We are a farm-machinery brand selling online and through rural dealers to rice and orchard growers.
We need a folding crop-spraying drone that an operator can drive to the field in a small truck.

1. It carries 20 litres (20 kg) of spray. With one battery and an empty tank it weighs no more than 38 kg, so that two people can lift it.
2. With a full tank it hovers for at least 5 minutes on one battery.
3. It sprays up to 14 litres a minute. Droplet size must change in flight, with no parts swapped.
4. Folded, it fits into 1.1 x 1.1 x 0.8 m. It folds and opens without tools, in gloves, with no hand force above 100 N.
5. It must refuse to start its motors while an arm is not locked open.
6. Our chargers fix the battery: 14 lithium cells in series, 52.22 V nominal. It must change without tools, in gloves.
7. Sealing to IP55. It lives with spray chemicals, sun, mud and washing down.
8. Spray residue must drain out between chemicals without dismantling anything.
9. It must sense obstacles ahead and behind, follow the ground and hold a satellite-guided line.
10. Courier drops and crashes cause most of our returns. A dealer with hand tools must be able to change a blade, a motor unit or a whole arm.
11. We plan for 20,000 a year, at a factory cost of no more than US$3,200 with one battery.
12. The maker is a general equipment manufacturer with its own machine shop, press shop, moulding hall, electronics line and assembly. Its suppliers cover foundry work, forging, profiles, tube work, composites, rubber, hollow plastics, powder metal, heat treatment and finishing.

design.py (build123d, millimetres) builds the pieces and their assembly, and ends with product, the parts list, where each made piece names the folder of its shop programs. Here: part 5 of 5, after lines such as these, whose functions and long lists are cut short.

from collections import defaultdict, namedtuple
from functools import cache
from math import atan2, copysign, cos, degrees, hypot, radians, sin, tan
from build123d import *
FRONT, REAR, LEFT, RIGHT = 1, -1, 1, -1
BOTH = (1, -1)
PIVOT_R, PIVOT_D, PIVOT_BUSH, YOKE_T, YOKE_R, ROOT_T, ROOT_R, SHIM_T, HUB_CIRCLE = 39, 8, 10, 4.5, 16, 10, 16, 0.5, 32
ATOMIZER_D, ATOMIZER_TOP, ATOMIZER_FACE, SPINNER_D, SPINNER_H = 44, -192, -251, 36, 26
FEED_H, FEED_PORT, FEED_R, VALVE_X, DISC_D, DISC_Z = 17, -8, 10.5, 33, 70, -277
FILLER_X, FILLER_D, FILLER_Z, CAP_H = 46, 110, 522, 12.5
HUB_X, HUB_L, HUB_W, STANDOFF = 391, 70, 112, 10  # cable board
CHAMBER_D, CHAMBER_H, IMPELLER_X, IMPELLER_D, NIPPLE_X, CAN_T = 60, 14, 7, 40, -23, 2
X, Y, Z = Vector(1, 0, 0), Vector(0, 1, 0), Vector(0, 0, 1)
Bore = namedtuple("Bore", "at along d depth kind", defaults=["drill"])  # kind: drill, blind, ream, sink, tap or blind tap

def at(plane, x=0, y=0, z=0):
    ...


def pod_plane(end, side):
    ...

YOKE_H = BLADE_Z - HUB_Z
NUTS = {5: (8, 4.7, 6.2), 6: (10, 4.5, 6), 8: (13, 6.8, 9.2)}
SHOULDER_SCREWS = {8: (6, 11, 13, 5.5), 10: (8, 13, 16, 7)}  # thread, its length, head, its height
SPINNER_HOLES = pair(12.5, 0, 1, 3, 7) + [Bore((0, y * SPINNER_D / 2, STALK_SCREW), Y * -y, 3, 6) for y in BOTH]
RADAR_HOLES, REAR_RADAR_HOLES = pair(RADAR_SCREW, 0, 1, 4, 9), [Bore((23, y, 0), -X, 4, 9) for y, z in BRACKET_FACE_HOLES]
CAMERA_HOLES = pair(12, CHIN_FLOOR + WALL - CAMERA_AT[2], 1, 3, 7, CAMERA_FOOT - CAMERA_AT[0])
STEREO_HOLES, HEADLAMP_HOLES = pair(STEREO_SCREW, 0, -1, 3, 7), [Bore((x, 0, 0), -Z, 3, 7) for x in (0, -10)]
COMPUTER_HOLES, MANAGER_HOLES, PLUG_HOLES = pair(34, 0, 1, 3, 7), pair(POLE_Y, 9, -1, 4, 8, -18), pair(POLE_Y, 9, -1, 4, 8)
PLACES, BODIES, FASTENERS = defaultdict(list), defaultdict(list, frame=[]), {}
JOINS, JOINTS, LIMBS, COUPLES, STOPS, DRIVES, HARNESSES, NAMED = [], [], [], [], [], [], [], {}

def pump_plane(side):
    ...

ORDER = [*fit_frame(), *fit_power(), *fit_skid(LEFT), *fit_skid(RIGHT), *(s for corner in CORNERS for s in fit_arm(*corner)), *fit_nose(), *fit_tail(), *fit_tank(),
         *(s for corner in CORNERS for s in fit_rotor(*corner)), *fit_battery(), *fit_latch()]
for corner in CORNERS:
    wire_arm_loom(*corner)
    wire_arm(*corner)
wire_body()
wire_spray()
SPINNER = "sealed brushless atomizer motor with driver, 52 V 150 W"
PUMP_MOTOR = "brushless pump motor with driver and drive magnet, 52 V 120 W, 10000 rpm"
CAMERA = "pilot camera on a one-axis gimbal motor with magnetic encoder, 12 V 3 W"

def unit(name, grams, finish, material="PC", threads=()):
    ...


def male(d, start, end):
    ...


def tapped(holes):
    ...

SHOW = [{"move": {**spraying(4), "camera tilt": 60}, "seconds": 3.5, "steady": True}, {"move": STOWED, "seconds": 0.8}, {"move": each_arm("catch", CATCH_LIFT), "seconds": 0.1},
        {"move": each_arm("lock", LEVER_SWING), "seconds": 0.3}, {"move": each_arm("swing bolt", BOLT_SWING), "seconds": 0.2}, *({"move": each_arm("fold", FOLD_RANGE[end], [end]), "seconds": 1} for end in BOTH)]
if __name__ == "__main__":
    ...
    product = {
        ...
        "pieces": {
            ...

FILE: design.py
            "Thermal pad": unit("insulating thermal pad 24 x 46 x 0.7, 3 W/mK, squeezed to 0.5", 2, "grey rubber", "silicone"),
            "Arm lamp": unit("LED module red and green with driver, 36 to 60 V, 52 V 1 W, with leads", 5, "white plastic"),
            "Rod aerial": unit("dipole rod antenna 2.4 and 5.8 GHz, with coax lead", 14, "#2b333b plastic"),
            "Blade bush": unit("steel-backed PTFE plain bearing 8 x 10 x 10", 2, "steel", "stainless steel 316"),
            "Blade washer": unit("PTFE thrust washer 8 x 28 x 0.5", 0.6, "white plastic", "PTFE"),
            "Blade bolt": unit("shoulder screw ISO 7379 8 x 20, M6, 12.9, zinc flake", 15, "steel", "alloy steel 42CrMo4", male(6, (0, 0, -2 * YOKE_H), (0, 0, -2 * YOKE_H - SHOULDER_SCREWS[PIVOT_D][1]))),
            "Blade bolt shim": unit("stainless shim washer DIN 988 8 x 14 x 0.5", 0.4, "steel", "stainless steel 304"),
            "Atomizer motor": unit(SPINNER, 170, "black paint", "aluminium 6061-T6", tapped(SPINNER_HOLES)),
            "Atomizer shaft": unit(SPINNER, 12, "steel", "stainless steel 316", male(5, (0, 0, DISC_Z - ATOMIZER_FACE + 2), (0, 0, DISC_Z - ATOMIZER_FACE - 7))),
            "Spray valve": unit("flange-mounted solenoid valve 52 V 3 W, normally closed, hose 10", 45, "#39434d plastic", "PP"),
            "Pump motor": unit(PUMP_MOTOR, 240, "#232b33 paint", "aluminium 6061-T6"),
            "Pump rotor": unit(PUMP_MOTOR, 30, "steel", "stainless steel 304"),
            "Impeller magnet": unit("ring magnet 30 x 14 x 5.5, six poles, encapsulated in PP", 20, "grey plastic", "PP-GF30"),
            "Pump spindle": unit("ceramic pump spindle 4 x 15", 1, "white plastic", "ceramic"),
            "Valve seal": {"bought": "ORING 7x1.5", "material": "rubber FKM"},
            "Outlet seal": unit("top-hat tank grommet 18 for a hole 22", 3, "black rubber", "rubber FKM"),
            "Impeller bush": unit("flanged carbon bush 4 x 7 x 7, knurled outside", 0.4, "black plastic", "graphite"),
            "Thrust ring": unit("ceramic thrust washer 4 x 10 x 1", 0.3, "white plastic", "ceramic"),
            "Vent valve": unit("umbrella valve 18, opens at 5 mbar", 0.5, "black rubber", "rubber FKM"),
            "Sensor grommet": unit("top-hat tank grommet 12 for a hole 16", 2, "black rubber", "rubber FKM"),
            "Pump seal": {"bought": "ORING 60x2", "material": "rubber FKM"},
            "Strainer": unit("thimble strainer, 50 mesh", 6, "steel", "stainless steel 316"),
            "Drain plug": unit("screw plug M12 with a captive FKM seal", 2, "black plastic", "PP", male(12, (0, 0, 0), (0, 0, -7))),
            "Fork clip": unit("stainless spring fork clip for sprayer fittings, 30 x 3", 7, "steel", "stainless spring steel 301"),
            "Cap gasket": unit("closed-cell EPDM foam gasket 110 x 100 x 3", 1, "black rubber", "foam"),
            "Level sensor": unit("empty-tank sensor 12 V, with a barbed stem 12", 30, "#c9c6b0 plastic", "PP"),
            "Flow meter": unit("two-channel electromagnetic flow meter 12 V, 12 l/min a channel, hose 10", 260, "#232b33 plastic", "PP"),
            "Front load cell": unit("planar load cell 30 kg with saddle and lead", 26, "#39434d paint", "aluminium 7075-T6"),
            "Rear load cell": unit("planar load cell 30 kg with pad and lead", 22, "#39434d paint", "aluminium 7075-T6"),
            "Spray module": unit("potted CAN spray control module 52 V, with three motor outputs of 2.5 A and a 12 V sensor supply", 95, "#232b33 plastic"),
            "Flight computer": unit("sealed flight computer with damped IMU, barometer and compass, 12 V 4 W", 110, "aluminium", "aluminium 6061-T6", tapped(COMPUTER_HOLES)),
            "Radio module": unit("radio link module 2.4 and 5.8 GHz, 12 V 4 W", 80, "aluminium", "aluminium 6061-T6"),
            "Board spacer": unit("hexagon spacer M3 x 10, tapped through", 2, "brass", "brass C360", tapped([Bore((0, 0, 0), Z, 3, STANDOFF)])),
            "Front radar": unit("phased-array radar 24 GHz, 12 V 10 W", 330, "#8496a3 plastic", "PC", tapped(RADAR_HOLES)),
            "Rear radar": unit("rear and downward radar 24 GHz, 12 V 4 W", 210, "#39434d plastic", "PC", tapped(REAR_RADAR_HOLES)),
            "Satellite antenna": unit("RTK satellite antenna with CAN receiver, 12 V 1 W", 55, "#9aa5ab plastic", "ASA", male(12, (0, 0, 0), (0, 0, -10))),
            "Antenna nut": {"bought": "ISO4035 M12"},
            "Camera gimbal": unit(CAMERA, 45, "black plastic", "PC", tapped(CAMERA_HOLES)),
            "Camera head": unit(CAMERA, 25, "black plastic"),
            "Forward stereo camera": unit("forward stereo camera 12 V 2 W", 50, "black plastic", "PC", tapped(STEREO_HOLES)),
            "Downward stereo camera": unit("downward stereo camera 12 V 2 W", 50, "black plastic", "PC", tapped(STEREO_HOLES)),
            "Headlamp": unit("LED spot lamp with driver, 52 V 3 W", 30, "aluminium", "aluminium 6061-T6", tapped(HEADLAMP_HOLES)),
            "Cell stack": unit("14 lithium pouch cells in series, 52.22 V 15.5 Ah, with thermistors", 5550, "aluminium", "cell"),
            "Battery manager": unit("battery protection board (BMS) 14S 350 A with fuse, power switch and charge lights", 380, "green plastic", "FR4", tapped(MANAGER_HOLES)),
            "Pole tab": unit("tinned copper pole tab 44 x 10 x 2", 8, "tin", "copper"),
            "Foam block": unit("self-adhesive EPDM foam block 48 x 24 x 38, squeezed to 26", 8, "black rubber", "foam"),
            "Cell pad": unit("self-adhesive microcellular PU foam pad 60 x 168 x 12, squeezed to 9", 18, "black rubber", "foam"),
            "Battery plug": unit("battery connector with two shrouded power sockets and four signal contacts, 60 V 200 A", 60, "black plastic", "PBT-GF30", tapped(PLUG_HOLES)),
            "Battery socket": unit("battery connector for boards, two blades and four signal pins that float by 1 mm, 60 V 200 A", 90, "black plastic", "PBT-GF30"),
            "Latch wave washer": {**unit("light bowed spring washer 8.4 x 15 x 0.2, 30 N/mm", 0.2, "steel", "stainless spring steel 301"), "flexible": True},
            "Latch washer": unit("stainless washer 3.7 x 15 x 1", 1, "steel", "stainless steel 304"),
            "Blade nut": unit("lock nut DIN 985 M6, class 10, zinc flake", 2.4, "steel", "bolt steel 23MnB4", tapped([Bore((0, 0, 0), Z, 6, NUTS[6][2])])),
            "Lock nut M5": {"bought": "ISO7040 M5"},
            "Lock nut M8": {"bought": "ISO7040 M8"},
            **{piece: {"bought": standard} for piece, standard in FASTENERS.items()},
        },
        "bodies": BODIES, "joins": JOINS, "joints": JOINTS, "limbs": LIMBS, "couples": COUPLES, "stops": STOPS, "drives": DRIVES, "harnesses": HARNESSES, "order": ORDER, "show": SHOW,
        "balances": True,  # it flies
        "tools": [{"on": "Tank-1", "at": [110, 0, 400], "payload_kg": 20}],
        "carries": [{"on": ["Tank-1"], "newtons": 200}],
        # The controllers, which sit in the spray, are sealed in their mounts, and a collar seals the battery's socket. Nose and tail shed water and drain downward, but IP55 is missed until boards, plugs and battery have their seals: so far sealing there rests on
        # sealed units, varnished boards high under the hoods and plugs packed with contact grease, and in the battery on its potted manager
        "spec": {"grams": 32000, "volts": 52.22, "ip": 55,
                 "loads": [{"on": NAMED["Motor mount", (end, LEFT)], "newtons": 285, "way": Z, "at": pod_plane(end, LEFT).origin} for end in BOTH],
                 "flows": [{"of": "water", "bar": 2, "in": (FILLER_X, 0, FILLER_Z - 10), "out": at(pump_plane(side), NIPPLE_X, 0, CHAMBER_H + CAN_T + 11), "bore": 5} for side in BOTH]},
    }
